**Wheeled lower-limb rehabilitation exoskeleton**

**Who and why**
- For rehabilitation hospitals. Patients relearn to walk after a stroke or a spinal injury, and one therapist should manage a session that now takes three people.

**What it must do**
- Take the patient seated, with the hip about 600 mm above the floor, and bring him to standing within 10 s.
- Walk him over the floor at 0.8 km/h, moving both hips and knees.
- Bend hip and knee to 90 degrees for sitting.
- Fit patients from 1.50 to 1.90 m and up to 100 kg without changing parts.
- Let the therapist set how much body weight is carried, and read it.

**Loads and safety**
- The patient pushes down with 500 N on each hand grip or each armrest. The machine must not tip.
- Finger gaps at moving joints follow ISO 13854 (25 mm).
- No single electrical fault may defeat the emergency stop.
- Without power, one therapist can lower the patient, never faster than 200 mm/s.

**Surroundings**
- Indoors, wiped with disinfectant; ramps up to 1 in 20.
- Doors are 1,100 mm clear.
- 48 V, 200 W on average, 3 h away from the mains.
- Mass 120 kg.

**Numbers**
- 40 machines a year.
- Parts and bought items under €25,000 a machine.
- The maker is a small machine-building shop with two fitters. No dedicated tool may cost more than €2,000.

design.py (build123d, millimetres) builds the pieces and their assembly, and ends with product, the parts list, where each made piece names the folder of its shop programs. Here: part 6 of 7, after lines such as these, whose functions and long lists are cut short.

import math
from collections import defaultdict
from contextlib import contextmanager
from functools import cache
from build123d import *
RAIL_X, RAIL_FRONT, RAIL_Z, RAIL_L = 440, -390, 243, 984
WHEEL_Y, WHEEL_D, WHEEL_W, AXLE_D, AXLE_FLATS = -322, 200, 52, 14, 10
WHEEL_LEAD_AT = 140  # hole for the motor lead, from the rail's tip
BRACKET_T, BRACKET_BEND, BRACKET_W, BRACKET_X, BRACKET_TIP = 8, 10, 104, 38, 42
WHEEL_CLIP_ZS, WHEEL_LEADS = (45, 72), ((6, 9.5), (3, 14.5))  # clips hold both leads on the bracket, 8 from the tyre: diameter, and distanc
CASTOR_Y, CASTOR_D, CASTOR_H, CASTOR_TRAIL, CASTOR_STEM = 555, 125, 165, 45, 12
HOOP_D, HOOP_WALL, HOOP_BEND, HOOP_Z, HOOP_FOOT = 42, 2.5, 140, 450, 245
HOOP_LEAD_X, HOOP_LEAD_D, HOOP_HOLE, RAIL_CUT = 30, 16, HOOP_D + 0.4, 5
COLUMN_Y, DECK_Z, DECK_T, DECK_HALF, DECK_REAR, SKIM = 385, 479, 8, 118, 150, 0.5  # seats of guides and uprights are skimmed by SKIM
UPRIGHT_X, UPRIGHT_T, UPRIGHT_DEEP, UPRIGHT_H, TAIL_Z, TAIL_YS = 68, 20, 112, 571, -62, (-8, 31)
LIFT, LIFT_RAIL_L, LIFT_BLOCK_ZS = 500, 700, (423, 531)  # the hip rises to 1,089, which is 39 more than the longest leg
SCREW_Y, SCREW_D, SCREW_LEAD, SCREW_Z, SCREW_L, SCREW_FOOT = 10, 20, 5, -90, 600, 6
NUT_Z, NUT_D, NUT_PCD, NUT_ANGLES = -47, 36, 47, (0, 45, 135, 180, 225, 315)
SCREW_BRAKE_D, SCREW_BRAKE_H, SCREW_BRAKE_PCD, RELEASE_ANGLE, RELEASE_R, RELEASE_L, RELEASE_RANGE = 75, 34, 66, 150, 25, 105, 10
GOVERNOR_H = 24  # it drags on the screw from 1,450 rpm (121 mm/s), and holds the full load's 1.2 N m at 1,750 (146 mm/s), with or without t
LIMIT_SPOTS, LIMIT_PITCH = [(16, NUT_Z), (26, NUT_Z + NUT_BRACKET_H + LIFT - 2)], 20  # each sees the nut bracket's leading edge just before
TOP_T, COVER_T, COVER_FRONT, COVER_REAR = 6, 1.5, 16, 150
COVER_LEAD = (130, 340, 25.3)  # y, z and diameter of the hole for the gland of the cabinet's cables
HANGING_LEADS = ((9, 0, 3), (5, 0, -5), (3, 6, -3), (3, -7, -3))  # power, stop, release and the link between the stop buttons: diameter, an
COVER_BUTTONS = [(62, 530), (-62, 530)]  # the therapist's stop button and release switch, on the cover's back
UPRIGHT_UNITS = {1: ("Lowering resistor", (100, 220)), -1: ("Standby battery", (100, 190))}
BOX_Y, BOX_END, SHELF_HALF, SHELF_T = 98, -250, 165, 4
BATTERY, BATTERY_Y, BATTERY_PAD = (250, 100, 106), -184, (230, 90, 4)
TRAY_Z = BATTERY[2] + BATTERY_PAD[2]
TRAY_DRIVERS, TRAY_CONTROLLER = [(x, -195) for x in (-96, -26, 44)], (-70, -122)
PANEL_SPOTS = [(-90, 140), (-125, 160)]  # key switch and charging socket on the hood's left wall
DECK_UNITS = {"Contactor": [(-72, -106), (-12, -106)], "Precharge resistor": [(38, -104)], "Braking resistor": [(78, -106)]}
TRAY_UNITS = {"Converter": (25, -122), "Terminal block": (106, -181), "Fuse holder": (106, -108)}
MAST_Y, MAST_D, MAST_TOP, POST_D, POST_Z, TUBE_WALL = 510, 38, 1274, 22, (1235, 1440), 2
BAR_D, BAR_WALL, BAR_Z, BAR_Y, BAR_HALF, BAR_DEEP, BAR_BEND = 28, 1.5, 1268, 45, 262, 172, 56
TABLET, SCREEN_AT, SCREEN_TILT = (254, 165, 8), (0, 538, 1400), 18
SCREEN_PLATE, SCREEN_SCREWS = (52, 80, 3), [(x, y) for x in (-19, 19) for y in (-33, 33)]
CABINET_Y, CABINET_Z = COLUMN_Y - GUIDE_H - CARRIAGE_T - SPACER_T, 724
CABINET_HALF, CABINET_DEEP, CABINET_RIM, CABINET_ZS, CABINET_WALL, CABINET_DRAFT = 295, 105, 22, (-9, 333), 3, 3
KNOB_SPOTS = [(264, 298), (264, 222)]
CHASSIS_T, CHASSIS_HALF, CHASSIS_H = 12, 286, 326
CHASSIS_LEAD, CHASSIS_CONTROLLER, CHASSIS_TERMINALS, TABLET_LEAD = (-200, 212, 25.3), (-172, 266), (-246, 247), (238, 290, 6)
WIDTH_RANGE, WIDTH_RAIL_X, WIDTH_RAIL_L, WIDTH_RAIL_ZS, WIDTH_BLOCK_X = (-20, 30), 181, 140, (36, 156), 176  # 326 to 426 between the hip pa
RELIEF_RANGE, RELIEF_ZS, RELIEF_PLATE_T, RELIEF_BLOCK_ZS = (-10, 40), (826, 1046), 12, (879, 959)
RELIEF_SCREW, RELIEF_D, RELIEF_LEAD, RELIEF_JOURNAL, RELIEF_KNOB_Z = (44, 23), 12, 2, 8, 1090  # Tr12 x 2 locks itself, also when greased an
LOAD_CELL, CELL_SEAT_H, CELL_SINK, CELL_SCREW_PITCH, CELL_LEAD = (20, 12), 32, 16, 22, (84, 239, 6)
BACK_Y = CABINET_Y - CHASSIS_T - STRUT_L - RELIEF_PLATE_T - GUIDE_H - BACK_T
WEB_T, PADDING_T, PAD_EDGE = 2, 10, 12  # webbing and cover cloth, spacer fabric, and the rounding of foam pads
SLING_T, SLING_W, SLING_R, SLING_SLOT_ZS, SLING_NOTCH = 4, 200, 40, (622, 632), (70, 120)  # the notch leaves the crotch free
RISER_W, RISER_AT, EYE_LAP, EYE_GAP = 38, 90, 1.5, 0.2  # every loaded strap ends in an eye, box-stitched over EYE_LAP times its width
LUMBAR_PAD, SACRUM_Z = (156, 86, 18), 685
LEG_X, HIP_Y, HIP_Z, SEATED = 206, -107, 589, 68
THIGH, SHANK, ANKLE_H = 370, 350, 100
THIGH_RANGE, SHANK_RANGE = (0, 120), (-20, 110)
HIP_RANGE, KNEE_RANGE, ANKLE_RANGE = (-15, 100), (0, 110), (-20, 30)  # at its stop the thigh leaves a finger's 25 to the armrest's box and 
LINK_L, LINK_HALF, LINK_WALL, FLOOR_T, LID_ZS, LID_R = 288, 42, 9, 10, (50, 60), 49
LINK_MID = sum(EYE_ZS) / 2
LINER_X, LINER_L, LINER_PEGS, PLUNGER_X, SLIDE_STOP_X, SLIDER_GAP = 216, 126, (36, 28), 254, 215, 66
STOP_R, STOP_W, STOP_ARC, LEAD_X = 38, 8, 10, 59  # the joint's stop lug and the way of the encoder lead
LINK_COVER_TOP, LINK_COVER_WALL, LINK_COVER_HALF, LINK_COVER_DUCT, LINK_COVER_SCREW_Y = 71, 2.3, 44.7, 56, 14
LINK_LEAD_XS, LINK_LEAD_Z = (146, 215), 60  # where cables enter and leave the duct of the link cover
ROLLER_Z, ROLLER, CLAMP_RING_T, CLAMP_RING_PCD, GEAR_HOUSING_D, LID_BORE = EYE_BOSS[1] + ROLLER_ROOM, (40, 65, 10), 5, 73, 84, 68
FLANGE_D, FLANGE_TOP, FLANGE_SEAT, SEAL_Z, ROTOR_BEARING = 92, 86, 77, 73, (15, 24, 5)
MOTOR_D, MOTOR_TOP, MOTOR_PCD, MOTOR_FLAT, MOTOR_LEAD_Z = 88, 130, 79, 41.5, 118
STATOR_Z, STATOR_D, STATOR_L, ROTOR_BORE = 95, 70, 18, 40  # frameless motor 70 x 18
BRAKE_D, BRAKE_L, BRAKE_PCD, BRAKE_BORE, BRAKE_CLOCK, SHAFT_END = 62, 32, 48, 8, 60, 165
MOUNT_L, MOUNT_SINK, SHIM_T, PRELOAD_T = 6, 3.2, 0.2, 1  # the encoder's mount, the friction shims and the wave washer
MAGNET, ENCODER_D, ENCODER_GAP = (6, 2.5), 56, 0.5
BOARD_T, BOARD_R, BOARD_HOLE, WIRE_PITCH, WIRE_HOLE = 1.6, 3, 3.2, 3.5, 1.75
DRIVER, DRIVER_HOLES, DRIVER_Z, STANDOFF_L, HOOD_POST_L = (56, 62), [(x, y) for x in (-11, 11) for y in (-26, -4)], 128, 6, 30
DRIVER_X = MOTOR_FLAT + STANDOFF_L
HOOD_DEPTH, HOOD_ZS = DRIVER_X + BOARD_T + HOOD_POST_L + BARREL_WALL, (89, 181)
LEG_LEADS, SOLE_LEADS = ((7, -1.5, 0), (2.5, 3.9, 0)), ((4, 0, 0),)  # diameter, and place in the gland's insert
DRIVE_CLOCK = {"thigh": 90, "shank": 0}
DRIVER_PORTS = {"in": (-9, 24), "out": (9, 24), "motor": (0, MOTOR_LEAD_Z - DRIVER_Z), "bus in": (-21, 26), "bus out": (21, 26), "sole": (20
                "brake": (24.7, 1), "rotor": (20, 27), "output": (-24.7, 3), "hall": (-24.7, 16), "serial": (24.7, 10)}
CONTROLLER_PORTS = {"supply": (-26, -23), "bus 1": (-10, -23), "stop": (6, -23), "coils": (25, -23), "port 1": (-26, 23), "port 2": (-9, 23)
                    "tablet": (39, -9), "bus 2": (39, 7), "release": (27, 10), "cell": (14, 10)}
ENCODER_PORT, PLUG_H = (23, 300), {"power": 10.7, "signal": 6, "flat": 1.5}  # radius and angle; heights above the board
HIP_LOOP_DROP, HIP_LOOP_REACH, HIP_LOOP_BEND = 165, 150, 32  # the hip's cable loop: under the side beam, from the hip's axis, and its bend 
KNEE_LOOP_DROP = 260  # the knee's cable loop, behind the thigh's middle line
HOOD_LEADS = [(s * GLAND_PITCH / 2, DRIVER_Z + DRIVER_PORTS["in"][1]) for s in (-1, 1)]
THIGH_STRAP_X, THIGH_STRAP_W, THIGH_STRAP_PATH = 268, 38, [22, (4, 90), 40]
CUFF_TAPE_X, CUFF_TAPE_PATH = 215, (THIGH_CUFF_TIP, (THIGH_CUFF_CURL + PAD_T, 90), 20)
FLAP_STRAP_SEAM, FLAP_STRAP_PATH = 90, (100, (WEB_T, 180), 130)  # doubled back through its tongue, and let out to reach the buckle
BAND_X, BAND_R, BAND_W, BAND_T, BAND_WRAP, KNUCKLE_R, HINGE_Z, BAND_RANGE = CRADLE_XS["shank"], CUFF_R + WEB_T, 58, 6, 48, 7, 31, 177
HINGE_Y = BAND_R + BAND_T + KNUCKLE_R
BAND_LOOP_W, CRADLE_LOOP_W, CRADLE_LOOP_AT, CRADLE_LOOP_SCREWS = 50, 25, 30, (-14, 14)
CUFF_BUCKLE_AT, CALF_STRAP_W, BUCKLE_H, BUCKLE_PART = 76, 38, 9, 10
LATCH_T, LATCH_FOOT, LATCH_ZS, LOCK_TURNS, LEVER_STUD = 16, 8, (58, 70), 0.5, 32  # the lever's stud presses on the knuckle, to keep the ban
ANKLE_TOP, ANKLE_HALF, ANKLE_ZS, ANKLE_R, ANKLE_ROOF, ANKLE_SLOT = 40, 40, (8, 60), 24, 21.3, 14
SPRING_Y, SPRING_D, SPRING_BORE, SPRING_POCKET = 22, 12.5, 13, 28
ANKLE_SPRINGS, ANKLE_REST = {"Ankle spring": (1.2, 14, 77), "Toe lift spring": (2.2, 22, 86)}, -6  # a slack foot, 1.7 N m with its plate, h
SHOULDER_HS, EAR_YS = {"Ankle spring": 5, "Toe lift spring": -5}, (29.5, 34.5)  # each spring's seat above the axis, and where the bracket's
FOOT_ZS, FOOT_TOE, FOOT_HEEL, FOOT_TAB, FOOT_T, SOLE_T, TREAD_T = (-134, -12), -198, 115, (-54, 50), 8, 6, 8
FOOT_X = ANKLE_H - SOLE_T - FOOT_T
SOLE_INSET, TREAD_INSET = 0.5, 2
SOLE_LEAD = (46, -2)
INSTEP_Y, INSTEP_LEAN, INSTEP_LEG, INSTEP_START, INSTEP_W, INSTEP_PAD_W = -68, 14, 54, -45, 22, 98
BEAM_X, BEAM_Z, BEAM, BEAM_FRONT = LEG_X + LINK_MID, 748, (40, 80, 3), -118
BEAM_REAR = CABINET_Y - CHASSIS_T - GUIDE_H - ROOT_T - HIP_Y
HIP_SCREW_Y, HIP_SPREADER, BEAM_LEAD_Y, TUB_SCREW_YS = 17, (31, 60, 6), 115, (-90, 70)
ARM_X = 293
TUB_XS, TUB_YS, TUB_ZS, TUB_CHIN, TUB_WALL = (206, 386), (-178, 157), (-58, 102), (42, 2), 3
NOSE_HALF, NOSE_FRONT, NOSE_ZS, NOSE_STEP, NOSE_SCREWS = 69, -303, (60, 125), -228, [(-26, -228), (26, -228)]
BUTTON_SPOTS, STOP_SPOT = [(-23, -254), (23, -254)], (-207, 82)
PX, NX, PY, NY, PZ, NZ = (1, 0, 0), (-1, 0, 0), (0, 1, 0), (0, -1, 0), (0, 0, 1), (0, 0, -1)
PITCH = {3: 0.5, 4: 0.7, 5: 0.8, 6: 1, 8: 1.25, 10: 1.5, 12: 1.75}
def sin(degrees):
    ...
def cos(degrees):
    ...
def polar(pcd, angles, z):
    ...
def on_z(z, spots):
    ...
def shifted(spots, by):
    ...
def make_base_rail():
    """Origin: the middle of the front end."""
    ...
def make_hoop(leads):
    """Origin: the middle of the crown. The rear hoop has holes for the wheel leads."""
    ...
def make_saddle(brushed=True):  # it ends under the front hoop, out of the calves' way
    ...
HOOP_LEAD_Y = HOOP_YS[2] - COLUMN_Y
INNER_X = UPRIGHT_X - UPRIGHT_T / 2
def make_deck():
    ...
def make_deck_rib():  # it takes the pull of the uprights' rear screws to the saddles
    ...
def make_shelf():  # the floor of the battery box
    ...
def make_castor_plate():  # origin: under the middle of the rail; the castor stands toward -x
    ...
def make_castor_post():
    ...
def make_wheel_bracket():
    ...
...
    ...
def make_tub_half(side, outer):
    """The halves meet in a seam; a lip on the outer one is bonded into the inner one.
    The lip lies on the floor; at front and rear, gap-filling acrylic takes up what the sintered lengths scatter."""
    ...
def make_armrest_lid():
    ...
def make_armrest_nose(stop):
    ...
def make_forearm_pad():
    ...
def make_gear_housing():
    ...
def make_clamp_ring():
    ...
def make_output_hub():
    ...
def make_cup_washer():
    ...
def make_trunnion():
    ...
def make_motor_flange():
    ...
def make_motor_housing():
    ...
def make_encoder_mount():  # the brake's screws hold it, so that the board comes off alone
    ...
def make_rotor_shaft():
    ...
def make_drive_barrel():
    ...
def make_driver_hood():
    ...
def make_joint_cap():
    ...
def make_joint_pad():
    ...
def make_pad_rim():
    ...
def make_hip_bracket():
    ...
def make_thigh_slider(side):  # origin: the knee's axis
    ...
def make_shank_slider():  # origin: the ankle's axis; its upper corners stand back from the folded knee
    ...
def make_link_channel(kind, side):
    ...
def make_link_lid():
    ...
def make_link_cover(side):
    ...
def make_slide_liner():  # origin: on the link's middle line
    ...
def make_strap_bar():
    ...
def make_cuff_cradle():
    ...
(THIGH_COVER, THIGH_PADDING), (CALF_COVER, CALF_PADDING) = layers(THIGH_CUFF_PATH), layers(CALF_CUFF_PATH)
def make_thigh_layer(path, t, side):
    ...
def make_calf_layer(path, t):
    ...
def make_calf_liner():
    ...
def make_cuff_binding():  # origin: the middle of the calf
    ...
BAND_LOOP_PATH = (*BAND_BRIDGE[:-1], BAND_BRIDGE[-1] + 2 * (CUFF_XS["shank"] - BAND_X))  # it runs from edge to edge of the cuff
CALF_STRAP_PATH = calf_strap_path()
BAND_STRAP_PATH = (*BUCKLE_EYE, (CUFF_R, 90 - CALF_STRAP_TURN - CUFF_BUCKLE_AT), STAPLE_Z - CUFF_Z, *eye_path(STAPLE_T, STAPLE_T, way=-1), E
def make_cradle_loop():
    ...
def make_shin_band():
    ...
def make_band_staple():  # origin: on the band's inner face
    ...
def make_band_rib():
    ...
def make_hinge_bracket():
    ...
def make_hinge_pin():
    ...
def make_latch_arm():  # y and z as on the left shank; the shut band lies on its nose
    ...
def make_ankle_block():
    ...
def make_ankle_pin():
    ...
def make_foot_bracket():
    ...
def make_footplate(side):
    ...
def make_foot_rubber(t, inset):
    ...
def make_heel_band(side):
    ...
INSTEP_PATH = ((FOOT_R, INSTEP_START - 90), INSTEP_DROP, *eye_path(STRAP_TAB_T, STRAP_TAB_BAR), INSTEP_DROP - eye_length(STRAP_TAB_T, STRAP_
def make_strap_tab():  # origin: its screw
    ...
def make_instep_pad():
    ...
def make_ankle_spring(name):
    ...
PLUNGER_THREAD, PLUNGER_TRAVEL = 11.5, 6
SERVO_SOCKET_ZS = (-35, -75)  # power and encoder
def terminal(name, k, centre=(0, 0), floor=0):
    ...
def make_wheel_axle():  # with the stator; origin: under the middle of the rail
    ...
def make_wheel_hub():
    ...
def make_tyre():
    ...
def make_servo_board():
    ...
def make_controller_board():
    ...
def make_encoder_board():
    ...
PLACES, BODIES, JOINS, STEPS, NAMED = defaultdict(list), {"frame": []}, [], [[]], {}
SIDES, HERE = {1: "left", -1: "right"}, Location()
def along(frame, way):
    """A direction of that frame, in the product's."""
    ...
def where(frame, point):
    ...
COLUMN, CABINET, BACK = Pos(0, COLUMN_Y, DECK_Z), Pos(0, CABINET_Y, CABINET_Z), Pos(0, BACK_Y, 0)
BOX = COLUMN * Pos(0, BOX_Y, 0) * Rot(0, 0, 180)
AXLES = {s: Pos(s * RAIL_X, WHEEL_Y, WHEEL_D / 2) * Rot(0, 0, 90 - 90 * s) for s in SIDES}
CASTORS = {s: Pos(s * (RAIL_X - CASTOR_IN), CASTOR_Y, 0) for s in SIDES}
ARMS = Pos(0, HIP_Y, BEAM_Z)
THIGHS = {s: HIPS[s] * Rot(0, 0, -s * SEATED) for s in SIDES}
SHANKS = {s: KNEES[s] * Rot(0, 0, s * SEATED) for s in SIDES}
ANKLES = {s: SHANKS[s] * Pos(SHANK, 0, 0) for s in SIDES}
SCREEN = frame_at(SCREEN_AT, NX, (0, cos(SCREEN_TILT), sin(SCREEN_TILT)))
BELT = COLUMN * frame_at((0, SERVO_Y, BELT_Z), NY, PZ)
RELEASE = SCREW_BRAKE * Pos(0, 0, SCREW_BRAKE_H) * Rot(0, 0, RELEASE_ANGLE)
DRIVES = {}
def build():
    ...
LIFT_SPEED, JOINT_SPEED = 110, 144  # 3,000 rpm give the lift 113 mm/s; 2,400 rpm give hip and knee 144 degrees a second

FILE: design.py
def mechanism():
    """Joints, stops, couples, springs and drives. Hinges of the legs turn about +x: a positive angle swings a link to the rear."""
    joints, stops, couples, springs, drives = [], [], [], [], []

    def joint(name, kind, on, moves, frame, axis, reach=None, **more):
        joints.append({"name": name, "type": kind, "on": on, "moves": moves, "at": where(frame, (0, 0, 0)), "axis": list(axis), **({"range": list(reach)} if reach else {}), **more})

    def pulled(pin):
        (body, plunger_pin), fixed, place = NAMED[pin]
        joint(pin, "slide", fixed, pin, place, along(place, PZ), (0, PLUNGER_TRAVEL), holds_by=[body, plunger_pin])  # by the spring inside it
        return plunger_pin

    def indexed(name, on, moves, frame, axis, reach, pin, bar, ends, **first):
        plunger_pin = pulled(pin)
        joint(name, "slide", on, moves, frame, axis, reach, after={**first, pin: PLUNGER_TRAVEL}, holds_by=[plunger_pin, bar])
        stops.extend({"joint": name, "at": at, "between": [bar, end]} for at, end in zip(reach, ends))

    axis = COLUMN * Pos(0, SCREW_Y, NUT_Z)
    joint("lift", "slide", "frame", "carriage", axis, PZ, (0, LIFT))
    joint("lift screw", "hinge", "frame", "lift screw", axis, PZ)
    joint("lift rotor", "hinge", "frame", "lift rotor", BELT, PZ)
    stops += [{"joint": "lift", "at": 0, "between": [NAMED["nut bracket"], NAMED["buffers"][0]]}, {"joint": "lift", "at": LIFT, "between": [NAMED["nut bracket"], NAMED["top buffers"][0]]}]
    couples += [{"follows": "lift screw", "drive": "lift", "ratio": -360 / SCREW_LEAD, "between": NAMED["ball screw"], "unit": True},
                {"follows": "lift rotor", "drive": "lift screw", "between": ["Motor pulley-1", "Screw pulley-1"], "belt": "Timing belt-1"}]
    drives.append({"joint": "lift", "by": NAMED["servo"], "rated": 3000, "peak": 6000, "speed": LIFT_SPEED, "brake": True})  # 1.27 N m x 2.2 on a lead of 5 gives 3,100 N; the brake holds 5,000 N
    screw, nut = NAMED["relief screw"]
    joint("relief", "slide", "carriage", "harness", BACK * Pos(0, RELIEF_Y, RELIEF_MID), PZ, RELIEF_RANGE, holds_by=[screw, nut])
    joint("relief screw", "hinge", "carriage", "relief screw", BACK * Pos(*RELIEF_SCREW, RELIEF_ZS[1]), PZ)
    stops += [{"joint": "relief", "at": at, "between": [nut, end]} for at, end in zip(RELIEF_RANGE, NAMED["relief stops"])]
    couples.append({"follows": "relief screw", "drive": "relief", "ratio": -360 / RELIEF_LEAD, "between": [screw, nut], "unit": True})
    pulled("lever pin")
    joint("brake release", "hinge", "frame", "brake release", RELEASE * Pos(-RELEASE_R, 0, 0), along(RELEASE, NY), (0, RELEASE_RANGE),
          after={"lever pin": PLUNGER_TRAVEL}, holds_by="hand")  # the brake's springs return it
    for s, side in SIDES.items():
        arm, ankle = f"{side} arm", ANKLES[s]
        joint(f"{side} wheel", "hinge", "frame", f"{side} wheel", AXLES[s], PX)
        drives.append({"joint": f"{side} wheel", "by": NAMED[f"{side} wheel"][:2], "rated": 12, "peak": 30, "speed": 318, "brake": True})
        joint(f"{side} castor", "hinge", "frame", f"{side} castor", CASTORS[s] * Pos(0, 0, CASTOR_H - 25), PZ)
        joint(f"{side} castor wheel", "hinge", f"{side} castor", f"{side} castor wheel", CASTORS[s] * Pos(0, -CASTOR_TRAIL, CASTOR_D / 2), PX)
        indexed(f"{side} hip width", "carriage", arm, CABINET * Pos(s * WIDTH_BLOCK_X, -CHASSIS_T, WIDTH_RAIL_ZS[0]), (s, 0, 0), WIDTH_RANGE, f"{side} width pin", NAMED[f"{side} index bar"], NAMED[f"{side} width stops"])
        for kind, name, swing, reach in (("thigh", f"{side} hip", (SEATED - HIP_RANGE[1], SEATED - HIP_RANGE[0]), THIGH_RANGE), ("shank", f"{side} knee", (KNEE_RANGE[0] - SEATED, KNEE_RANGE[1] - SEATED), SHANK_RANGE)):
            drive = DRIVES[name]
            link, lower = drive["link"], drive["lower"]
            joint(name, "hinge", drive["upper"], lower, link * Pos(0, 0, ROLLER_Z + ROLLER[2] / 2), PX, swing)
            joint(f"{name} rotor", "hinge", lower, f"{name} rotor", link * Pos(0, 0, STATOR_Z), PX)
            couples.append({"follows": f"{name} rotor", "drive": name, "ratio": 100, "between": drive["gears"], "unit": True})
            drives.append({"joint": name, "by": drive["by"], "rated": 67, "peak": 157, "speed": JOINT_SPEED, "brake": True})
            indexed(f"{lower} length", lower, f"{lower} slider", link * Pos(LINER_X, 0, LINK_MID), along(link, PX), reach, f"{lower} pin", NAMED[f"{lower} slider"], [NAMED[f"{lower} stop"]] * 2, lift=LIFT / 2)
        fork, bracket, coils = NAMED[f"{side} ankle"]
        joint(f"{side} ankle", "hinge", f"{side} shank slider", f"{side} foot", ankle * Pos(0, 0, LINK_MID), PX, ANKLE_RANGE, after={"lift": LIFT / 2})
        stops += [{"joint": f"{side} ankle", "at": at, "between": [bracket, fork]} for at in ANKLE_RANGE]
        springs += [{"copy": coil, "from": [f"{side} foot", where(ankle, (-h, k * SPRING_Y, LINK_MID))],
                     "to": [f"{side} shank slider", where(ankle, (-ANKLE_TOP - SPRING_POCKET, k * SPRING_Y, LINK_MID))]} for k, h, coil in zip((-s, s), SHOULDER_HS.values(), coils)]
        # The buckle ties the band's free end to the cradle; half a turn of the lever lets it swing
        hinge, lock = SHANKS[s] * Pos(BAND_X, -s * HINGE_Y, HINGE_Z), f"{side} band lock"
        joint(lock, "screw", f"{side} shank", lock, hinge * Pos(0, 0, LATCH_ZS[0] - HINGE_Z), (s, 0, 0), (0, 360 * (LATCH_ZS[1] - HINGE_Z - KNUCKLE_R - BAND_T + 1) / PITCH[6]), pitch=PITCH[6], comes_out=True)
        joint(f"{side} band", "hinge", f"{side} shank", f"{side} band", hinge, (0, 0, s), (0, BAND_RANGE), after={lock: 360 * LOCK_TURNS}, holds_by=[NAMED[f"{side} lever"], NAMED[f"{side} band"]])
        stops += [{"joint": f"{side} band", "at": at, "between": [NAMED[f"{side} {part}"], NAMED[f"{side} latch arm"]]} for at, part in ((0, "band"), (BAND_RANGE, "band rib"))]
    return {"joints": joints, "stops": stops, "couples": couples, "springs": springs, "drives": drives}


def ankle_at(hip, knee):
    """How far the ankle lies ahead of and below the hip, for these flexions from upright."""
    return THIGH * sin(hip) + SHANK * sin(hip - knee), THIGH * cos(hip) + SHANK * cos(hip - knee)


def slack_ankle(hip, knee, height):
    """The angle at which a slack foot hangs on the springs, or at which toe or heel just clears the floor."""
    above, pitch = ANKLE_H + 0.85 * (height - ANKLE_H - ankle_at(hip, knee)[1]), knee - hip + ANKLE_REST
    toe, heel = [math.degrees(math.asin(min(1, above / math.hypot(ANKLE_H, end))) - math.atan2(ANKLE_H, abs(end))) for end in (FOOT_TOE, FOOT_HEEL)]
    return min(max(pitch, -heel), toe) + hip - knee


def show():
    """The patient is stood up over planted feet, and takes two steps. The lift follows the stance leg, whose sole stays on the floor, and no drive passes its speed."""
    stance = [(hip, 0) for hip in (7, 5, 3, 1, -1, -3, -5, -7, -9)]
    step_off = [(14, 17), (20, 34), (26, 50), (32, 64), (38, 66), (36, 50), (30, 32), (22, 17), (9, 0)]
    swing = [(-5, 13), (0, 30), (6, 47), (13, 64), (27, 70), (37, 60), (34, 41), (25, 20), (9, 0)]
    poses = [(0, (a, a), (a, a)) for a in (59, 50, 41, 32, 24, 16, 8, 0)]  # which leg stands, then hip and knee of the left and the right
    poses += [(1, leg, (-1 - k, 0)) for k, leg in enumerate(step_off)] + [(0, *legs) for legs in zip(stance, swing)]
    moves, roll, lift, before = [], 0, 0, [(SEATED, SEATED)] * 2
    for stands, *legs in poses:
        ahead, below = ankle_at(*legs[stands])
        height = below + ANKLE_H + 1
        turn = max(abs(new - old) for leg, was in zip(legs, before) for new, old in zip(leg, was))
        seconds = max(abs(height - HIP_Z - lift) / LIFT_SPEED, turn / JOINT_SPEED, 0.18)
        roll, lift, before = roll + ankle_at(*before[stands])[0] - ahead, height - HIP_Z, legs
        move = {"lift": lift, "roll": roll}
        for side, (hip, knee) in zip(SIDES.values(), legs):
            move |= {f"{side} hip": SEATED - hip, f"{side} knee": knee - SEATED, f"{side} ankle": slack_ankle(hip, knee, height - 1)}
        moves.append({"move": {name: round(value, 1) for name, value in move.items()}, "seconds": math.ceil(100 * seconds) / 100, "steady": True})
    return moves


def run(body, frame, d, *corners):
    """A cable's points along straight runs. Each corner is a bend of three diameters and a little, or of its own radius."""
    points = [Vector(c[:3]) for c in corners]
    ways = [(b - a).normalized() for a, b in zip(points, points[1:])]
    stops = [(points[0], ways[0])]
    for corner, p, before, after in zip(corners[1:], points[1:], ways, ways[1:]):
        reach = (corner[3] if len(corner) > 3 else 3.1 * d) * math.tan(math.radians(before.get_angle(after)) / 2)
        stops += [(p - before * reach, before), (p + after * reach, after)]
    stops.append((points[-1], ways[-1]))
    return [[body, where(frame, p), along(frame, way)] for k, (p, way) in enumerate(stops) if k == 0 or (p - stops[k - 1][0]).length > 0.3]


def cable(d, colour, *runs):
    """Each run is (body, frame, corners); between two runs the cable hangs free."""
    return {"d": d, "finish": f"{colour} rubber", "through": [stop for body, frame, corners in runs for stop in run(body, frame, d, *corners)]}


def level(point, z):
    return point[0], point[1], z


def hop(a, b, z):
    return [a, level(a, z), level(b, z), b]


SHAFT_Y = -64  # cables rise between the tray and the hood's wall at the column
TRAY_BOARD_Z = TRAY_Z + 8 + BOARD_T


def tray_plug(centre, port, kind):
    return centre[0] + port[0], centre[1] + port[1], TRAY_BOARD_Z + PLUG_H[kind]


def driver(k, port, kind):
    return tray_plug(TRAY_DRIVERS[k], DRIVER_PORTS[port], kind)


def control(port, dx=0):
    return tuple(Vector(tray_plug(TRAY_CONTROLLER, CONTROLLER_PORTS[port], "signal")) + (dx, 0, 0))


def on_tray(name, k, dx=0):
    return tuple(Vector(terminal(name, k, TRAY_UNITS[name], TRAY_Z + 8)) + (dx, 0, 0))


def box_cables():
    fixed = lambda d, colour, *corners: cable(d, colour, ("frame", BOX, corners))
    on_deck = lambda name, n, k: terminal(name, k, DECK_UNITS[name][n])
    bus = lambda k: on_tray("Terminal block", k)
    socket, (switch, charger) = BATTERY_Y + BATTERY[1] / 2 + 6, PANEL_SPOTS
    fuse, resistor = [on_tray("Fuse holder", k) for k in range(4)], on_deck("Braking resistor", 0, 0)
    first, last = on_deck("Contactor", 0, 2), on_deck("Contactor", 1, 2)
    plus, minus = [on_tray("Converter", 0, dx) for dx in (-1.7, 1.7)]
    found = [
        fixed(5, "red", (38, socket, 84), (38, SHAFT_Y, 84), (62, SHAFT_Y, 170), level(fuse[0], 170), fuse[0]),
        fixed(5, "red", fuse[1], level(fuse[1], 177), (-60, -60, 177), (-60, -60, 88), level(first, 88), first),
        fixed(3, "red", fuse[2], level(fuse[2], 164), (-104, -78, 164), (-104, -78, switch[1] - 3), (25 - SHELF_HALF, switch[0], switch[1] - 3)),
        fixed(4, "black", fuse[3], level(fuse[3], 168), (-60, charger[0], 168), (-110, *charger), (19 - SHELF_HALF, *charger)),
        fixed(3, "red", (25 - SHELF_HALF, switch[0], switch[1] + 3), (-96, SHAFT_Y, switch[1] + 3), (-96, SHAFT_Y, 166), level(plus, 166), plus),
        fixed(5, "red", *hop(on_deck("Contactor", 0, 0), on_deck("Contactor", 1, 0), 78)),
        *[fixed(2, "red", *hop(on_deck("Precharge resistor", 0, k), on_deck("Contactor", 1, 2 * k), 68)) for k in (0, 1)],
        fixed(5, "red", last, level(last, 98), (72, SHAFT_Y, 98), (72, SHAFT_Y, 160), level(bus(6), 160), bus(6)),
        fixed(5, "black", (54, socket, 84), (54, -74, 84), (140, -74, 84), (140, -74, 158), level(bus(7), 158), bus(7)),
        fixed(4, "black", bus(5), level(bus(5), 176), (130, SHAFT_Y, 176), (130, SHAFT_Y, 74), level(resistor, 74), resistor),
        fixed(3, "black", *hop(bus(3), minus, 154)),
        fixed(3, "black", *hop(on_tray("Converter", 1, -1.7), control("supply"), 152)),
        fixed(6, "grey", *hop(bus(0), driver(2, "out", "power"), 158)),
        *[fixed(6, "grey", *hop(driver(k + 1, "in", "power"), driver(k, "out", "power"), 150)) for k in (0, 1)],
        fixed(2.5, "purple", *hop(control("bus 1"), driver(0, "bus in", "signal"), 140)),
        *[fixed(2.5, "purple", *hop(driver(k, "bus out", "signal"), driver(k + 1, "bus in", "signal"), 135)) for k in (0, 1)]]
    for n in (0, 1):
        coil, out = on_deck("Contactor", n, 1), control("coils", 6 * n - 3)
        found.append(fixed(3, "blue", out, level(out, 145), (out[0], -74, 145), (out[0], -74, 104), level(coil, 104), coil))
    return found

def from_box(start, height, x, z):
    """A cable's corners in the column's frame: from its plug over the tray, down its edge, and at x and z through the cable way."""
    corners = [*start, level(start[-1], height), (-x, -77, height), (-x, -77, z)]
    return [(-u, BOX_Y - v, w) for u, v, w in corners]


def edge_plug(k, port):
    """Out of a plug under the side of a tray board."""
    (u, v), (x, y), z = DRIVER_PORTS[port], TRAY_DRIVERS[k], TRAY_BOARD_Z - BOARD_T - PLUG_H["flat"]
    return [(x + u + math.copysign(out, u), y + v, z) for out in (3, 13)]


def column_cables():
    fixed = lambda d, colour, *corners: cable(d, colour, ("frame", COLUMN, corners))

    def on_upright(s, k, out=0):
        name, spot = UPRIGHT_UNITS[s]
        y, z, h = terminal(name, k, spot)
        return s * (INNER_X - h - out), y, z

    found = []
    for k, s in enumerate((1, -1)):  # wheel motor and range sensor: through the rear hoop and the rail
        x, crown, middle, tip, axle, wheel = s * RAIL_X, HOOP_Z - DECK_Z, RAIL_Z - DECK_Z, RAIL_FRONT - COLUMN_Y, WHEEL_D / 2 - DECK_Z, WHEEL_Y - COLUMN_Y
        hoop = lambda start, height, dx, dy, dz: [*from_box(start, height, s * HOOP_LEAD_X + dx, 22), (s * HOOP_LEAD_X + dx, HOOP_LEAD_Y + dy, 22), (s * HOOP_LEAD_X + dx, HOOP_LEAD_Y + dy, crown - 4),
                                                  (x, HOOP_LEAD_Y + dy, crown - 4, HOOP_BEND), (x, HOOP_LEAD_Y + dy, middle + dz)]
        clip = x + s * (BRACKET_X - WHEEL_LEADS[0][0] / 2)
        to_axle = lambda y, dy, dz: [(x, tip + WHEEL_LEAD_AT + dy, middle + dz), (x, tip + WHEEL_LEAD_AT + dy, axle + 98 - dy), (clip, tip + WHEEL_LEAD_AT - 16 + dy, axle + 98 - dy), (clip, wheel + y, axle + 98 - dy),
                                     (clip, wheel + y, axle + 32), (clip, wheel + 6 + dy, axle + 10.4 - dy)]
        found += [fixed(6, "black", *hoop([driver(k, "motor", "power")], 176 - 7 * k, 0, -2.5, -2), *to_axle(WHEEL_LEADS[0][1], -1.6, -2)),
                  fixed(3, "blue", *hoop(edge_plug(k, "hall"), 156, -2, 3.5, -7), *to_axle(WHEEL_LEADS[1][1], 3.2, -7)),
                  fixed(3, "grey", *hoop([control(f"port {k + 1}")], 148, 2, 3.5, -11), (x + 9, tip + 400, middle - 11), (x + 9, tip + 300, middle + 7), (x + 9, tip + 12, middle + 7))]
    (power, encoder), face, (lead_x, lead_y, _), top = [HEAD_TOP + z for z in SERVO_SOCKET_ZS], SERVO_Y + 10, BRAKE_LEAD, UPRIGHT_H + TOP_T + GOVERNOR_H + 20
    foot, gap = TIE_LOW - STANDOFF_L - BOARD_T - PLUG_H["flat"], INNER_X - 4
    coil = Vector(0, SCREW_Y, top) + Vector(lead_x, lead_y - SCREW_Y).normalized() * (SCREW_BRAKE_D / 2)
    found += [fixed(6, "orange", *from_box([driver(2, "motor", "power")], 162, -2, 22), (-2, 128, 22), (-2, 128, 110), (-2, 100, 150), on_upright(1, 0, 26), on_upright(1, 0)),
              fixed(6, "orange", on_upright(1, 2), on_upright(1, 2, 20), (4, 100, 300), (35, 142, 380), (35, 142, power), (35, face, power)),
              fixed(2.5, "blue", *from_box([control("bus 2")], 172, 10, 22), (10, 100, 22), on_upright(1, 1, 14), on_upright(1, 1)),
              fixed(3, "green", *from_box(edge_plug(2, "serial"), 156, 18, 12), (18, 134, 12), (38, 134, 330), (38, 134, encoder), (38, face, encoder)),
              fixed(3, "blue", *from_box(edge_plug(2, "brake"), 166, -16, 12), (-16, 80, 12), (-16, 80, 50), (lead_x, 78, 110), (lead_x, 78, HEAD_TOP + 15), (lead_x, lead_y, HEAD_TOP + 15), (lead_x, lead_y, top), tuple(coil)),
              fixed(1.8, "grey", *from_box(edge_plug(2, "output"), 150, 2 - gap, 8), (2 - gap, TIE_LEAD[1], 8), (2 - gap, TIE_LEAD[1], TAIL_Z + 3), (*TIE_LEAD, TAIL_Z + 3),
                    (*TIE_LEAD, foot), (-ENCODER_PORT[0] - 13, SCREW_Y, foot), (-ENCODER_PORT[0] - 3, SCREW_Y, foot))]
    for way, (y, z) in zip((1, -1), LIMIT_SPOTS):
        found.append(fixed(3, "black", *from_box([control("inputs 1", 2 * way)], 143 + 2 * way, 50, 12 - 2 * way), (gap, y + 10, 12 - 2 * way), (gap, y + 10, z + 8 * way)))
    (stop_x, stop_z), (release_x, release_z), back = *COVER_BUTTONS, COVER_REAR + COVER_T - 14
    found += [fixed(3, "red", *from_box([on_tray("Converter", 1, 1.7)], 158, 5, 12), (5, 100, 12), on_upright(-1, 0, 11), on_upright(-1, 0)),
              fixed(3, "red", on_upright(-1, 1), on_upright(-1, 1, 11), (5, 122, 280), (5, back, 380), (release_x + 2, back, 420), (release_x + 2, back, release_z - 7)),
              fixed(3, "red", *from_box([control("release")], 150, -22, 12), (-22, 144, 12), (-22, 144, 385), (release_x - 2, back, 420), (release_x - 2, back, release_z - 7)),
              fixed(5, "yellow", *from_box([control("stop")], 160, 42, 22), (42, 138, 22), (42, 138, 90), (stop_x + 3, back - 5, 160), (stop_x + 3, back - 5, stop_z - 7))]

    def to_cabinet(lead, start, end):  # a hanging loop between two glands, 280 deep, gives the lift its stroke
        (d, out, dz), (y, z, _), (cx, cz, _) = lead, COVER_LEAD, CHASSIS_LEAD
        y, cx, low = y - out, cx - out, 60 - dz
        return cable(d, "grey", ("frame", COLUMN, [*start, (start[-1][0], y, z + dz), (-140 - dz, y, z + dz), (-140 - dz, y, low)]),
                     ("carriage", CABINET, [(cx, 83 + dz, low + DECK_Z - CABINET_Z), (cx, 83 + dz, cz + dz), (cx, -60 - dz, cz + dz), (end[0], -60 - dz, end[2]), end]))

    heavy, stop, release, link = HANGING_LEADS
    return found + [to_cabinet(heavy, [*from_box([on_tray("Terminal block", 2)], 175, -40, 8), (-40, 114, 8), (-40, COVER_LEAD[0], 120)], cabinet_terminal(5)),
                    to_cabinet(stop, [(stop_x - 3, back - 5, stop_z - 7), (stop_x - 3, COVER_LEAD[0], 420)], cabinet_plug("supply")),
                    to_cabinet(release, [(release_x, back - 6, release_z - 7), (release_x + 6, COVER_LEAD[0] - release[1], 420)], cabinet_plug("release")),
                    to_cabinet(link, [(stop_x, COVER_LEAD[0] - link[1], stop_z - 7)], cabinet_plug("stop"))]


def cabinet_terminal(k):
    x, z, out = terminal("Terminal block", k, CHASSIS_TERMINALS)
    return x, -out, z


def cabinet_plug(port):
    x, z = shifted([CONTROLLER_PORTS[port]], CHASSIS_CONTROLLER)[0]
    return x, -STANDOFF_L - BOARD_T - PLUG_H["signal"], z


def forward(point, y):
    return point[0], y, point[2]


def cabinet_cables():
    inside = lambda d, *corners: cable(d, "grey", ("carriage", CABINET, corners))
    found = []
    for k, (x, z) in enumerate(KNOB_SPOTS):
        port, y = cabinet_plug(f"port {k + 1}"), -50 - 5 * k
        found.append(inside(3, port, forward(port, y), (x - 40, y, port[2]), (x, y, z), (x, 18 - CABINET_DEEP, z)))
    port, (x, z, _), y = cabinet_plug("cell"), CELL_LEAD, BACK_Y + RELIEF_SCREW[1] - CABINET_Y
    found.append(inside(3, port, forward(port, -94), (-40, -94, 280), (x, -94, 280), (x, -94, z), (x, y, z), (RELIEF_SCREW[0] + LOAD_CELL[0] / 2, y, z)))
    port, (x, z, _), front, side = cabinet_plug("tablet"), TABLET_LEAD, -CABINET_DEEP - 14, CABINET_HALF + 12
    below = where(SCREEN, (0, TABLET_LOW, SCREEN_PLATE[2] + HOLDER_T + TABLET[2] / 2))
    slack = [(x, front, z), (x - 22, front, z - 45, 50), (x - 8, front + 6, 178, 40), (side, front + 6, 186), (side, CABINET_RIM + 16, 215), (200, CABINET_RIM + 60, 290, 80), (130, CABINET_RIM + 92, CABINET_ZS[1] - 10)]
    return found + [cable(3, "white", ("carriage", CABINET, [port, forward(port, -44), (port[0], -44, z), (x, -44, z), *slack]),
                          ("frame", HERE, [(22, MAST_Y - 42, BAR_Z - 115), (-12, MAST_Y - 36, BAR_Z - 40, 120), (-20, MAST_Y - 32, BAR_Z + 32), (-20, MAST_Y + 20, BAR_Z + 34), (0, below[1] + 9, below[2] - 28), below]))]


def to_armrest(s, d, start, dx, z):
    """From the cabinet into the side beam; the free run behind the beam's root takes up the hip width."""
    x, y, gap = s * BEAM_X + dx, -56 - 4 * d, ROOT_Y + 6
    over_strut = [(-40, y, 284 + d), (60, y, 284 + d)] if s > 0 else []
    return [("carriage", CABINET, [start, forward(start, y), *over_strut, (x + s * 14, y, 220), (x + s * 14, gap, 220), (x + s * 14, gap, 190)]),
            (f"{SIDES[s]} arm", CABINET, [(x, gap, BEAM_MID + z + 25), (x, gap, BEAM_MID + z), (x, ROOT_Y - 50, BEAM_MID + z)])]


def arm_cables(s):
    arm, mid, beam = f"{SIDES[s]} arm", s * ARM_X, s * BEAM_X

    def to_nose(dx, z, height, *rest):
        side = mid + s * 47
        return arm, ARMS, [(beam + dx, BEAM_REAR - 70, BEAM[1] / 2 + z), (beam + dx, BEAM_FRONT - 22, BEAM[1] / 2 + z), (side, BEAM_FRONT - 22, BEAM[1] / 2 + z), (side, TUB_YS[0] + 14, height), *rest]

    buttons, back = [(mid + s * x, y) for x, y in BUTTON_SPOTS], NOSE_ZS[1] - 18
    found = [cable(3, "grey", *to_armrest(s, 3, cabinet_plug("inputs 1" if s > 0 else "inputs 2"), 7, 14), to_nose(7, 14, 93, (mid + s * 47, -200, 93), (*buttons[1], 93), (*buttons[1], back))),
             cable(3, "grey", (arm, ARMS, [(buttons[1][0] - s * 7, buttons[1][1], back + 3), (buttons[0][0] + s * 7, buttons[0][1], back + 3)]))]
    if s > 0:
        found.append(cable(4, "yellow", *to_armrest(s, 4, cabinet_plug("stop"), -7, 14), to_nose(-7, 14, STOP_SPOT[1] - 2, (mid + 47, STOP_SPOT[0] + 7, STOP_SPOT[1]))))
    return found


def drive_cables(s, name):
    body, link, motor = (DRIVES[name][key] for key in ("lower", "link", "motor"))
    under, beside = DRIVER_X - PLUG_H["flat"], DRIVER[0] / 2 + 7
    plug = lambda port, dy=0, dz=0: (under, DRIVER_PORTS[port][0] + dy, DRIVER_Z + DRIVER_PORTS[port][1] + dz)
    board, r, gap = MOTOR_TOP + BRAKE_L + MOUNT_L + BOARD_T + PLUG_H["flat"], FLANGE_D / 2 + 1.8, LID_ZS[1] + 3
    out = [polar(2 * (ENCODER_PORT[0] + e), [-ENCODER_PORT[1]], board)[0] for e in (3, 13)]
    clock = DRIVE_CLOCK[body.split()[1]]
    round_flange = polar(2 * r + 0.8, [s * a for a in range(30, clock, 15)], gap)
    low, crown = -ENCODER_GAP - BOARD_T - PLUG_H["flat"], HOOD_DEPTH - 5
    phases = [(STATOR_D / 2 - 2, 0), (MOTOR_FLAT + 3, 0), (MOTOR_FLAT + 3, beside), (DRIVER_X + 8, beside), (crown, 12), (crown, 0), (DRIVER_X + BOARD_T + PLUG_H["power"], 0)]
    return [cable(2, "black", (body, motor, on_z(MOTOR_LEAD_Z, phases))),  # three cores side by side
            cable(2.5, "blue", (body, motor, [(BRAKE_D / 2 * cos(20), BRAKE_D / 2 * sin(20), plug("brake")[2] + 18), plug("brake", -4, 18), plug("brake", 12, 18), plug("brake", 12), plug("brake", 3)])),
            cable(1.8, "grey", (body, motor, [*out, level(plug("rotor"), board), plug("rotor", 0, 3)])),
            cable(1.8, "grey", (body, link, [(ENCODER_PORT[0] + 3, 0, low), (LEAD_X, 0, low - 2), (LEAD_X, 0, gap), *round_flange, *polar(2 * r, [s * clock], gap), *polar(2 * r, [s * clock], FLANGE_TOP)]),
                  (body, motor, [(r, 0, FLANGE_TOP + 4), (under - 1, 0, FLANGE_TOP + 26), plug("output", -10, -19), plug("output", -10), plug("output", -3)]))]


def leg_cables(s):
    """A power cable and a bus cable run side by side to the hip, and on to the knee; along the thigh they lie in the cover's duct.
    The loop behind the hip (350 long) bends on more than 3.5 diameters over the hip's whole range.
    The loop behind the knee (over 510 long) bends on 6 diameters with the longest thigh and a straight knee; the ankle's (420) leaves slack at the longest shank."""
    side = SIDES[s]
    hip, knee = DRIVES[f"{side} hip"], DRIVES[f"{side} knee"]
    (inlet, lead), (outlet, _) = HOOD_LEADS
    top, start, end, wall, clear = DRIVER_X + BOARD_T, LINK_LEAD_XS[0] - 8, LINK_LEAD_XS[1] + 8, LINK_COVER_DUCT - 6.5, HOOD_DEPTH + 42

    def ends(port, off, reach=clear, *bend):
        """From a plug out through its gland, in the motor's frame."""
        y, z = DRIVER_PORTS[port][0], DRIVER_Z + DRIVER_PORTS[port][1]
        hole = math.copysign(outlet + off, y)
        inside = [(top + PLUG_H["signal"], y, z), (top + 11, y, z), (top + 22, hole, lead)] if "bus" in port else [(top + PLUG_H["power"], hole, lead)]
        return [*inside, (reach + off, hole, lead, *bend)]

    found = []
    for (d, off, _), source, into, out in zip(LEG_LEADS, (cabinet_terminal(6 if s > 0 else 7), cabinet_plug("bus 2" if s > 0 else "bus 1")), ("in", "bus in"), ("out", "bus out")):
        x, arriving, dx = s * BEAM_X + off, ends(into, off)[::-1], off - LEG_LEADS[0][1]
        found.append(cable(d, "grey", *to_armrest(s, d, source, off, 0),
                           (f"{side} arm", ARMS, [(x, BEAM_REAR - 70, BEAM[1] / 2), (x, BEAM_LEAD_Y, BEAM[1] / 2), (x, BEAM_LEAD_Y, -HIP_LOOP_DROP)]),
                           (hip["lower"], hip["motor"], [(HIP_LOOP_REACH + off, s * 50, lead - 60), *ends(into, off, HIP_LOOP_REACH, HIP_LOOP_BEND + dx)[::-1]])))
        leaving = [(-s * y, s * u, z) for u, y, z in ends(out, off)]
        duct = [(start + dx, s * 100, LINK_LEAD_Z + 5), (start + dx, s * wall, LINK_LEAD_Z), (end - dx, s * wall, LINK_LEAD_Z)]
        found.append(cable(d, "grey", (hip["lower"], THIGHS[s], [*leaving, *duct, (end - dx, s * 112, LINK_LEAD_Z), (end - dx, s * KNEE_LOOP_DROP, LINK_LEAD_Z), (end + 60, s * (KNEE_LOOP_DROP + 10 + dx), LINK_LEAD_Z + 20)]),
                           (knee["lower"], knee["motor"], [(clear + off + 30, s * 110, lead - 45), (clear + off, s * 70, lead), *arriving])))
    (x, y), foot, z = DRIVER_PORTS["sole"], (FOOT_X - 0.3, s * SOLE_LEAD[0], SOLE_LEAD[1]), LINK_LEAD_Z
    sensor = cable(SOLE_LEADS[0][0], "grey", (knee["lower"], SHANKS[s], [(top + PLUG_H["signal"], x, DRIVER_Z + y), (top + 12, x, DRIVER_Z + y), (top + 21, outlet, lead), (clear - 4, outlet, lead), (start, s * 96, z),
                                                         (start, s * wall, z), (end, s * wall, z), (end, s * 76, z), (end - 70, s * 76, z - 5), (end - 70, s * 88, z - 30), (end + 50, s * 90, z - 30)]),
                   (f"{side} foot", ANKLES[s], [(10, s * 105, 0), (40, *foot[1:]), foot]))
    return found + [sensor] + drive_cables(s, f"{side} hip") + drive_cables(s, f"{side} knee")


# Supply rails. Power cables have both poles, signal cables two to eight cores; each is drawn as one round lead
#   48 V, 40 A: battery > 40 A fuse > two contactors in series > terminal block > battery (single cores of 6 mm2); the braking chopper hangs on this block.
#     The first contactor charges the boards through 22 ohm, and the second closes a second later.
#     The block feeds the tray's three servo boards in a chain (2.5 mm2, XT30, 30 A peak) and, by the hanging loop (4 mm2), the cabinet's terminal block and both legs (2.5 mm2).
#   Charging, 54.6 V, 4 A: socket > blocking diode and 5 A fuse, in the fuse holder > battery. The socket's pins are dead.
#   24 V, 5 A: battery > 5 A fuse > key switch > converter, ahead of the contactors; it feeds both controller boards, the contactor coils, the proximity switches and the standby battery's charger.
#   24 V, 2 A, standby: standby battery with its own fuse > release switch > a lead of its own to one controller board or the other > the fourth core of the bus cables > the brakes of hips and knees, or of the wheels.
#     The lift board's bus cable has no such core. Each controller reads this core, and won't start while it is live.
#   5 V, 2 A and 3.3 V: made on each controller board for tablet, dials and range sensors. 12 V, 5 V and 3.3 V: made on each servo board for its gates, encoders and Hall sensors.
# Motors, brakes and encoders: one servo board an axis, 10 A rated and 25 A peak, with its phases on an MR30 plug and a brake output that chops 48 V down to 24 V
#   hip and knee: the board under the drive's hood; a lead each to the windings, the brake, the rotor's encoder board and the output's encoder board
#   wheels: tray boards 1 and 2; the black cable carries the phases, the blue one Hall sensors and brake from the Hall plug, through the rear hoop and the rail
#   lift: tray board 3; orange, the phases by way of the lowering resistor; green, the motor's encoder on the RS-485 plug; blue, the brake on the screw; grey, the encoder board at the screw's foot
# Sensors and controls
#   base controller: range sensors on ports 1 and 2, the lift's proximity switches on inputs 1, contactor coils and mirror contacts on its coil plug, the tray boards on bus 1, the lowering resistor's relay on the stop poles of bus 2
#   cabinet controller: dials on ports 1 and 2, armrest buttons on inputs 1 and 2, the load cell, the tablet's charging lead; bus 1 and bus 2 each go to a hip board's "bus in", and from its "bus out" to the knee
#   radio: only the cabinet controller, behind its ABS shell, talks to the tablet. The base controller, in its metal box, is the same board with its radio off, and has CAN to the cabinet's
#   sole sensors: the knee's servo board, through the shank's duct
# Stop: two channels run through both red buttons (yellow cables and the thin hanging loop). One breaks the plus of the first contactor's coil, the other the minus of the second's,
#   so one short defeats one channel at most. The base controller reads both and the mirror contacts, and won't start if they disagree.
#   Both buttons lie ahead of every board: 24 V and ground of the base controller's stop plug > column button > the two-core link in the hanging loop > armrest button > STOP1 and STOP2 of the cabinet
#   controller's stop plug > its supply plug > back down, past the column button, to the base controller. The link is spliced to the armrest's cable at the cabinet's stop plug, whose 24 V and ground poles stay empty.
#   Both channels also run in every bus cable. On each servo board either one breaks the brake's coil and the feed of the gate drivers, past the processor,
#   so all seven brakes close and all bridges go dead even while the sinking lift keeps the 48 V up. The lowering resistor's relay drops with them.
# Lift: standing up and sitting down need a button held; in walking it follows the stance leg.
#   From the lengths entered on the tablet, the controller limits the back swing so that the shank stays 25 off the front hoop: with the longest leg, 5 degrees of hip extension at 40 of knee.
#   If the screw's encoder and the motor's differ by 1 mm of lift, the belt has failed, and the brake closes on the screw.
# Weight relief: the therapist winds the harness up against the robot's hips until the tablet shows the wanted load on the cell. The two dials set speed and step length.
# Without power: the release switch takes the main switch's key, and stays at "legs" or at "wheels"; it can't free both. With the legs free and the wheels braked, the therapist pulls the plunger
#   and lifts the lever on the lift's brake: the patient sinks at 30 mm/s against the lowering resistor or, if the belt has failed, at 146 mm/s at most against the governor on the screw.
def cables():
    return box_cables() + column_cables() + cabinet_cables() + [c for s in SIDES for c in arm_cables(s) + leg_cables(s)]


if __name__ == "__main__":
    build()
    assembly = Compound(children=[
        *[place * make_base_rail() for place in PLACES["Base rail"]],  # Base rail
        *[place * make_hoop(False) for place in PLACES["Hoop"]],  # Hoop
        *[place * make_hoop(True) for place in PLACES["Rear hoop"]],  # Rear hoop
        *[place * make_saddle() for place in PLACES["Saddle"]],  # Saddle
        *[place * make_deck() for place in PLACES["Deck"]],  # Deck
        *[place * make_deck_rib() for place in PLACES["Deck rib"]],  # Deck rib
        *[place * make_shelf() for place in PLACES["Shelf"]],  # Shelf
        *[place * make_castor_plate() for place in PLACES["Castor plate"]],  # Castor plate
        *[place * make_castor_post() for place in PLACES["Castor post"]],  # Castor post
        *[place * make_nut_bar() for place in PLACES["Nut bar"]],  # Nut bar
        *[place * make_wheel_bracket() for place in PLACES["Wheel bracket"]],  # Wheel bracket
        *[place * make_wheel_cover() for place in PLACES["Wheel cover"]],  # Wheel cover
        *[place * make_rail_cap() for place in PLACES["Rail cap"]],  # Rail cap
        *[place * make_upright(1) for place in PLACES["Left upright"]],  # Left upright
        *[place * make_upright(-1) for place in PLACES["Right upright"]],  # Right upright
        *[place * make_block_seat() for place in PLACES["Block seat"]],  # Block seat
        *[place * make_head_block() for place in PLACES["Head block"]],  # Head block
        *[place * make_foot_tie() for place in PLACES["Foot tie"]],  # Foot tie
        *[place * make_magnet_holder() for place in PLACES["Magnet holder"]],  # Magnet holder
        *[place * make_lift_well() for place in PLACES["Lift well"]],  # Lift well
        *[place * make_motor_plate() for place in PLACES["Motor plate"]],  # Motor plate
        *[place * make_carriage() for place in PLACES["Carriage"]],  # Carriage
        *[place * make_chassis_spacer() for place in PLACES["Chassis spacer"]],  # Chassis spacer
        *[place * make_nut_bracket() for place in PLACES["Nut bracket"]],  # Nut bracket
        *[place * make_column_cover() for place in PLACES["Column cover"]],  # Column cover
        *[place * make_battery_tray() for place in PLACES["Battery tray"]],  # Battery tray
        *[place * make_base_hood() for place in PLACES["Base hood"]],  # Base hood
        *[place * make_lift_shield() for place in PLACES["Lift shield"]],  # Lift shield
        *[place * make_shield_cap() for place in PLACES["Shield cap"]],  # Shield cap
        *[place * make_hood_rear() for place in PLACES["Hood rear"]],  # Hood rear
        *[place * make_hood_side(1) for place in PLACES["Left hood side"]],  # Left hood side
        *[place * make_hood_side(-1) for place in PLACES["Right hood side"]],  # Right hood side
        *[place * make_top_plate() for place in PLACES["Top plate"]],  # Top plate
        *[place * make_lever_latch() for place in PLACES["Lever latch"]],  # Lever latch
        *[place * make_mast() for place in PLACES["Mast"]],  # Mast
        *[place * make_screen_post() for place in PLACES["Screen post"]],  # Screen post
        *[place * make_screen_gusset() for place in PLACES["Screen gusset"]],  # Screen gusset
        *[place * make_screen_plate() for place in PLACES["Screen plate"]],  # Screen plate
        *[place * make_tablet_holder() for place in PLACES["Tablet holder"]],  # Tablet holder
        *[place * make_mast_collar() for place in PLACES["Mast collar"]],  # Mast collar
        *[place * make_bar_cap() for place in PLACES["Bar cap"]],  # Bar cap
        *[place * make_push_bar() for place in PLACES["Push bar"]],  # Push bar
        *[place * make_chassis() for place in PLACES["Chassis"]],  # Chassis
        *[place * make_chassis_rib() for place in PLACES["Chassis rib"]],  # Chassis rib
        *[place * make_service_hatch() for place in PLACES["Service hatch"]],  # Service hatch
        *[place * make_cabinet_shell() for place in PLACES["Cabinet shell"]],  # Cabinet shell
        *[place * make_shell_block() for place in PLACES["Shell block"]],  # Shell block
        *[place * make_back_strut() for place in PLACES["Back strut"]],  # Back strut
        *[place * make_relief_plate() for place in PLACES["Relief plate"]],  # Relief plate
        *[place * make_cell_seat() for place in PLACES["Cell seat"]],  # Cell seat
        *[place * make_relief_cap() for place in PLACES["Relief cap"]],  # Relief cap
        *[place * make_back_plate() for place in PLACES["Back plate"]],  # Back plate
        *[place * make_back_pad() for place in PLACES["Back pad"]],  # Back pad
        *[place * make_back_pad(LUMBAR_PAD) for place in PLACES["Lumbar pad"]],  # Lumbar pad
        *[place * make_strap_clamp() for place in PLACES["Strap clamp"]],  # Strap clamp
        *[place * make_waist_belt() for place in PLACES["Waist belt"]],  # Waist belt
        *[place * make_waist_padding() for place in PLACES["Waist padding"]],  # Waist padding
        *[place * make_sling_layer(SLING_PATH, SLING_T) for place in PLACES["Pelvic sling"]],  # Pelvic sling
        *[place * make_sling_layer(SLING_PADDING, PADDING_T, SLING_BARE) for place in PLACES["Sling padding"]],  # Sling padding
        *[place * make_loop_layer(LOOP_COVER, WEB_T) for place in PLACES["Thigh loop"]],  # Thigh loop
        *[place * make_loop_layer(LOOP_PADDING, PADDING_T) for place in PLACES["Loop padding"]],  # Loop padding
        *[place * make_webbing(RISER_PATH, RISER_W) for place in PLACES["Sling riser"]],  # Sling riser
        *[place * make_riser_plate() for place in PLACES["Riser plate"]],  # Riser plate
        *[place * make_sling_anchor() for place in PLACES["Sling anchor"]],  # Sling anchor
        *[place * make_shoulder_layer(SHOULDER_COVER, WEB_T) for place in PLACES["Shoulder strap"]],  # Shoulder strap
        *[place * make_shoulder_layer(SHOULDER_PADDING, PADDING_T) for place in PLACES["Shoulder padding"]],  # Shoulder padding
        *[place * make_webbing(TAB_PATH, WEB_W) for place in PLACES["Shoulder tab"]],  # Shoulder tab
        *[place * make_webbing(EDGE_TAPE_PATH, EDGE_TAPE_W) for place in PLACES["Edge tape"]],  # Edge tape
        *[place * make_webbing(tuple(WEB_PATH), WEB_W) for place in PLACES["Shoulder webbing"]],  # Shoulder webbing
        *[place * make_side_beam() for place in PLACES["Side beam"]],  # Side beam
        *[place * make_hip_spreader() for place in PLACES["Hip spreader"]],  # Hip spreader
        *[place * make_beam_root() for place in PLACES["Beam root"]],  # Beam root
        *[place * make_index_bar() for place in PLACES["Index bar"]],  # Index bar
        *[place * make_armrest_bearer() for place in PLACES["Armrest bearer"]],  # Armrest bearer
        *[place * make_nose_lug() for place in PLACES["Nose lug"]],  # Nose lug
        *[place * make_grip_sleeve() for place in PLACES["Grip sleeve"]],  # Grip sleeve
        *[place * make_grip_stem() for place in PLACES["Grip stem"]],  # Grip stem
        *[place * make_tub_half(1, False) for place in PLACES["Left inner tub"]],  # Left inner tub
        *[place * make_tub_half(1, True) for place in PLACES["Left outer tub"]],  # Left outer tub
        *[place * make_tub_half(-1, False) for place in PLACES["Right inner tub"]],  # Right inner tub
        *[place * make_tub_half(-1, True) for place in PLACES["Right outer tub"]],  # Right outer tub
        *[place * make_armrest_lid() for place in PLACES["Armrest lid"]],  # Armrest lid
        *[place * make_armrest_nose(True) for place in PLACES["Left armrest nose"]],  # Left armrest nose
        *[place * make_armrest_nose(False) for place in PLACES["Right armrest nose"]],  # Right armrest nose
        *[place * make_forearm_pad() for place in PLACES["Forearm pad"]],  # Forearm pad
        *[place * make_hip_bracket() for place in PLACES["Hip bracket"]],  # Hip bracket
        *[place * make_gear_housing() for place in PLACES["Gear housing"]],  # Gear housing
        *[place * make_clamp_ring() for place in PLACES["Clamp ring"]],  # Clamp ring
        *[place * make_output_hub() for place in PLACES["Output hub"]],  # Output hub

        *[place * make_cup_washer() for place in PLACES["Cup washer"]],  # Cup washer
        *[place * make_trunnion() for place in PLACES["Trunnion"]],  # Trunnion
        *[place * make_motor_flange() for place in PLACES["Motor flange"]],  # Motor flange
        *[place * make_motor_housing() for place in PLACES["Motor housing"]],  # Motor housing
        *[place * make_encoder_mount() for place in PLACES["Encoder mount"]],  # Encoder mount
        *[place * make_rotor_shaft() for place in PLACES["Rotor shaft"]],  # Rotor shaft
        *[place * make_drive_barrel() for place in PLACES["Drive barrel"]],  # Drive barrel
        *[place * make_driver_hood() for place in PLACES["Driver hood"]],  # Driver hood
        *[place * make_joint_cap() for place in PLACES["Joint cap"]],  # Joint cap
        *[place * make_joint_pad() for place in PLACES["Joint pad"]],  # Joint pad
        *[place * make_pad_rim() for place in PLACES["Pad rim"]],  # Pad rim
        *[place * make_link_channel("thigh", 1) for place in PLACES["Left thigh channel"]],  # Left thigh channel
        *[place * make_link_channel("thigh", -1) for place in PLACES["Right thigh channel"]],  # Right thigh channel
        *[place * make_link_channel("shank", 1) for place in PLACES["Left shank channel"]],  # Left shank channel
        *[place * make_link_channel("shank", -1) for place in PLACES["Right shank channel"]],  # Right shank channel
        *[place * make_link_lid() for place in PLACES["Link lid"]],  # Link lid
        *[place * make_link_cover(1) for place in PLACES["Left link cover"]],  # Left link cover
        *[place * make_link_cover(-1) for place in PLACES["Right link cover"]],  # Right link cover
        *[place * make_slide_liner() for place in PLACES["Slide liner"]],  # Slide liner
        *[place * make_thigh_slider(1) for place in PLACES["Left thigh slider"]],  # Left thigh slider
        *[place * make_thigh_slider(-1) for place in PLACES["Right thigh slider"]],  # Right thigh slider
        *[place * make_shank_slider() for place in PLACES["Shank slider"]],  # Shank slider
        *[place * make_strap_bar() for place in PLACES["Strap bar"]],  # Strap bar
        *[place * make_cuff_cradle() for place in PLACES["Cuff cradle"]],  # Cuff cradle
        *[place * make_thigh_layer(THIGH_COVER, WEB_T, 1) for place in PLACES["Left thigh cuff"]],  # Left thigh cuff
        *[place * make_thigh_layer(THIGH_PADDING, PADDING_T, 1) for place in PLACES["Left thigh padding"]],  # Left thigh padding
        *[place * make_thigh_layer(THIGH_COVER, WEB_T, -1) for place in PLACES["Right thigh cuff"]],  # Right thigh cuff
        *[place * make_thigh_layer(THIGH_PADDING, PADDING_T, -1) for place in PLACES["Right thigh padding"]],  # Right thigh padding
        *[place * make_webbing(tuple(THIGH_STRAP_PATH), THIGH_STRAP_W) for place in PLACES["Thigh strap"]],  # Thigh strap
        *[place * make_webbing(CUFF_TAPE_PATH, THIGH_STRAP_W) for place in PLACES["Cuff tape"]],  # Cuff tape
        *[place * make_webbing(FLAP_STRAP_PATH, THIGH_STRAP_W) for place in PLACES["Flap strap"]],  # Flap strap
        *[place * make_calf_layer(CALF_COVER, WEB_T) for place in PLACES["Calf cuff"]],  # Calf cuff
        *[place * make_calf_layer(CALF_PADDING, PADDING_T) for place in PLACES["Calf padding"]],  # Calf padding
        *[place * make_calf_liner() for place in PLACES["Calf liner"]],  # Calf liner
        *[place * make_shin_band() for place in PLACES["Shin band"]],  # Shin band
        *[place * make_band_rib() for place in PLACES["Band rib"]],  # Band rib
        *[place * make_band_staple() for place in PLACES["Band staple"]],  # Band staple
        *[place * make_webbing(BAND_STRAP_PATH, CALF_STRAP_W) for place in PLACES["Band strap"]],  # Band strap
        *[place * make_cuff_binding() for place in PLACES["Cuff binding"]],  # Cuff binding
        *[place * make_webbing(BAND_LOOP_PATH, BAND_LOOP_W) for place in PLACES["Band loop"]],  # Band loop
        *[place * make_cradle_loop() for place in PLACES["Cradle loop"]],  # Cradle loop
        *[place * make_webbing(CALF_STRAP_PATH, CALF_STRAP_W) for place in PLACES["Calf strap"]],  # Calf strap
        *[place * make_hinge_bracket() for place in PLACES["Hinge bracket"]],  # Hinge bracket
        *[place * make_hinge_pin() for place in PLACES["Hinge pin"]],  # Hinge pin
        *[place * make_latch_arm() for place in PLACES["Latch arm"]],  # Latch arm
        *[place * make_ankle_block() for place in PLACES["Ankle block"]],  # Ankle block
        *[place * make_ankle_pin() for place in PLACES["Ankle pin"]],  # Ankle pin
        *[place * make_ankle_spring("Ankle spring") for place in PLACES["Ankle spring"]],  # Ankle spring
        *[place * make_ankle_spring("Toe lift spring") for place in PLACES["Toe lift spring"]],  # Toe lift spring
        *[place * make_foot_bracket() for place in PLACES["Foot bracket"]],  # Foot bracket
        *[place * make_footplate(1) for place in PLACES["Left footplate"]],  # Left footplate
        *[place * make_footplate(-1) for place in PLACES["Right footplate"]],  # Right footplate
        *[place * make_foot_rubber(SOLE_T, SOLE_INSET) for place in PLACES["Sole"]],  # Sole
        *[place * make_foot_rubber(TREAD_T, TREAD_INSET) for place in PLACES["Tread"]],  # Tread
        *[place * make_heel_band(1) for place in PLACES["Left heel band"]],  # Left heel band
        *[place * make_heel_band(-1) for place in PLACES["Right heel band"]],  # Right heel band
        *[place * make_webbing(INSTEP_PATH, INSTEP_W) for place in PLACES["Instep strap"]],  # Instep strap
        *[place * make_strap_tab() for place in PLACES["Strap tab"]],  # Strap tab
        *[place * make_instep_pad() for place in PLACES["Instep pad"]],  # Instep pad
        *[place * make_servo_board() for place in PLACES["Servo board"]],  # Servo board
        *[place * make_controller_board() for place in PLACES["Controller board"]],  # Controller board
        *[place * make_encoder_board() for place in PLACES["Encoder board"]],  # Encoder board
        *[place * make_wheel_axle() for place in PLACES["Wheel axle"]],  # Wheel axle
        *[place * make_wheel_hub() for place in PLACES["Wheel hub"]],  # Wheel hub
        *[place * make_tyre() for place in PLACES["Tyre"]],  # Tyre
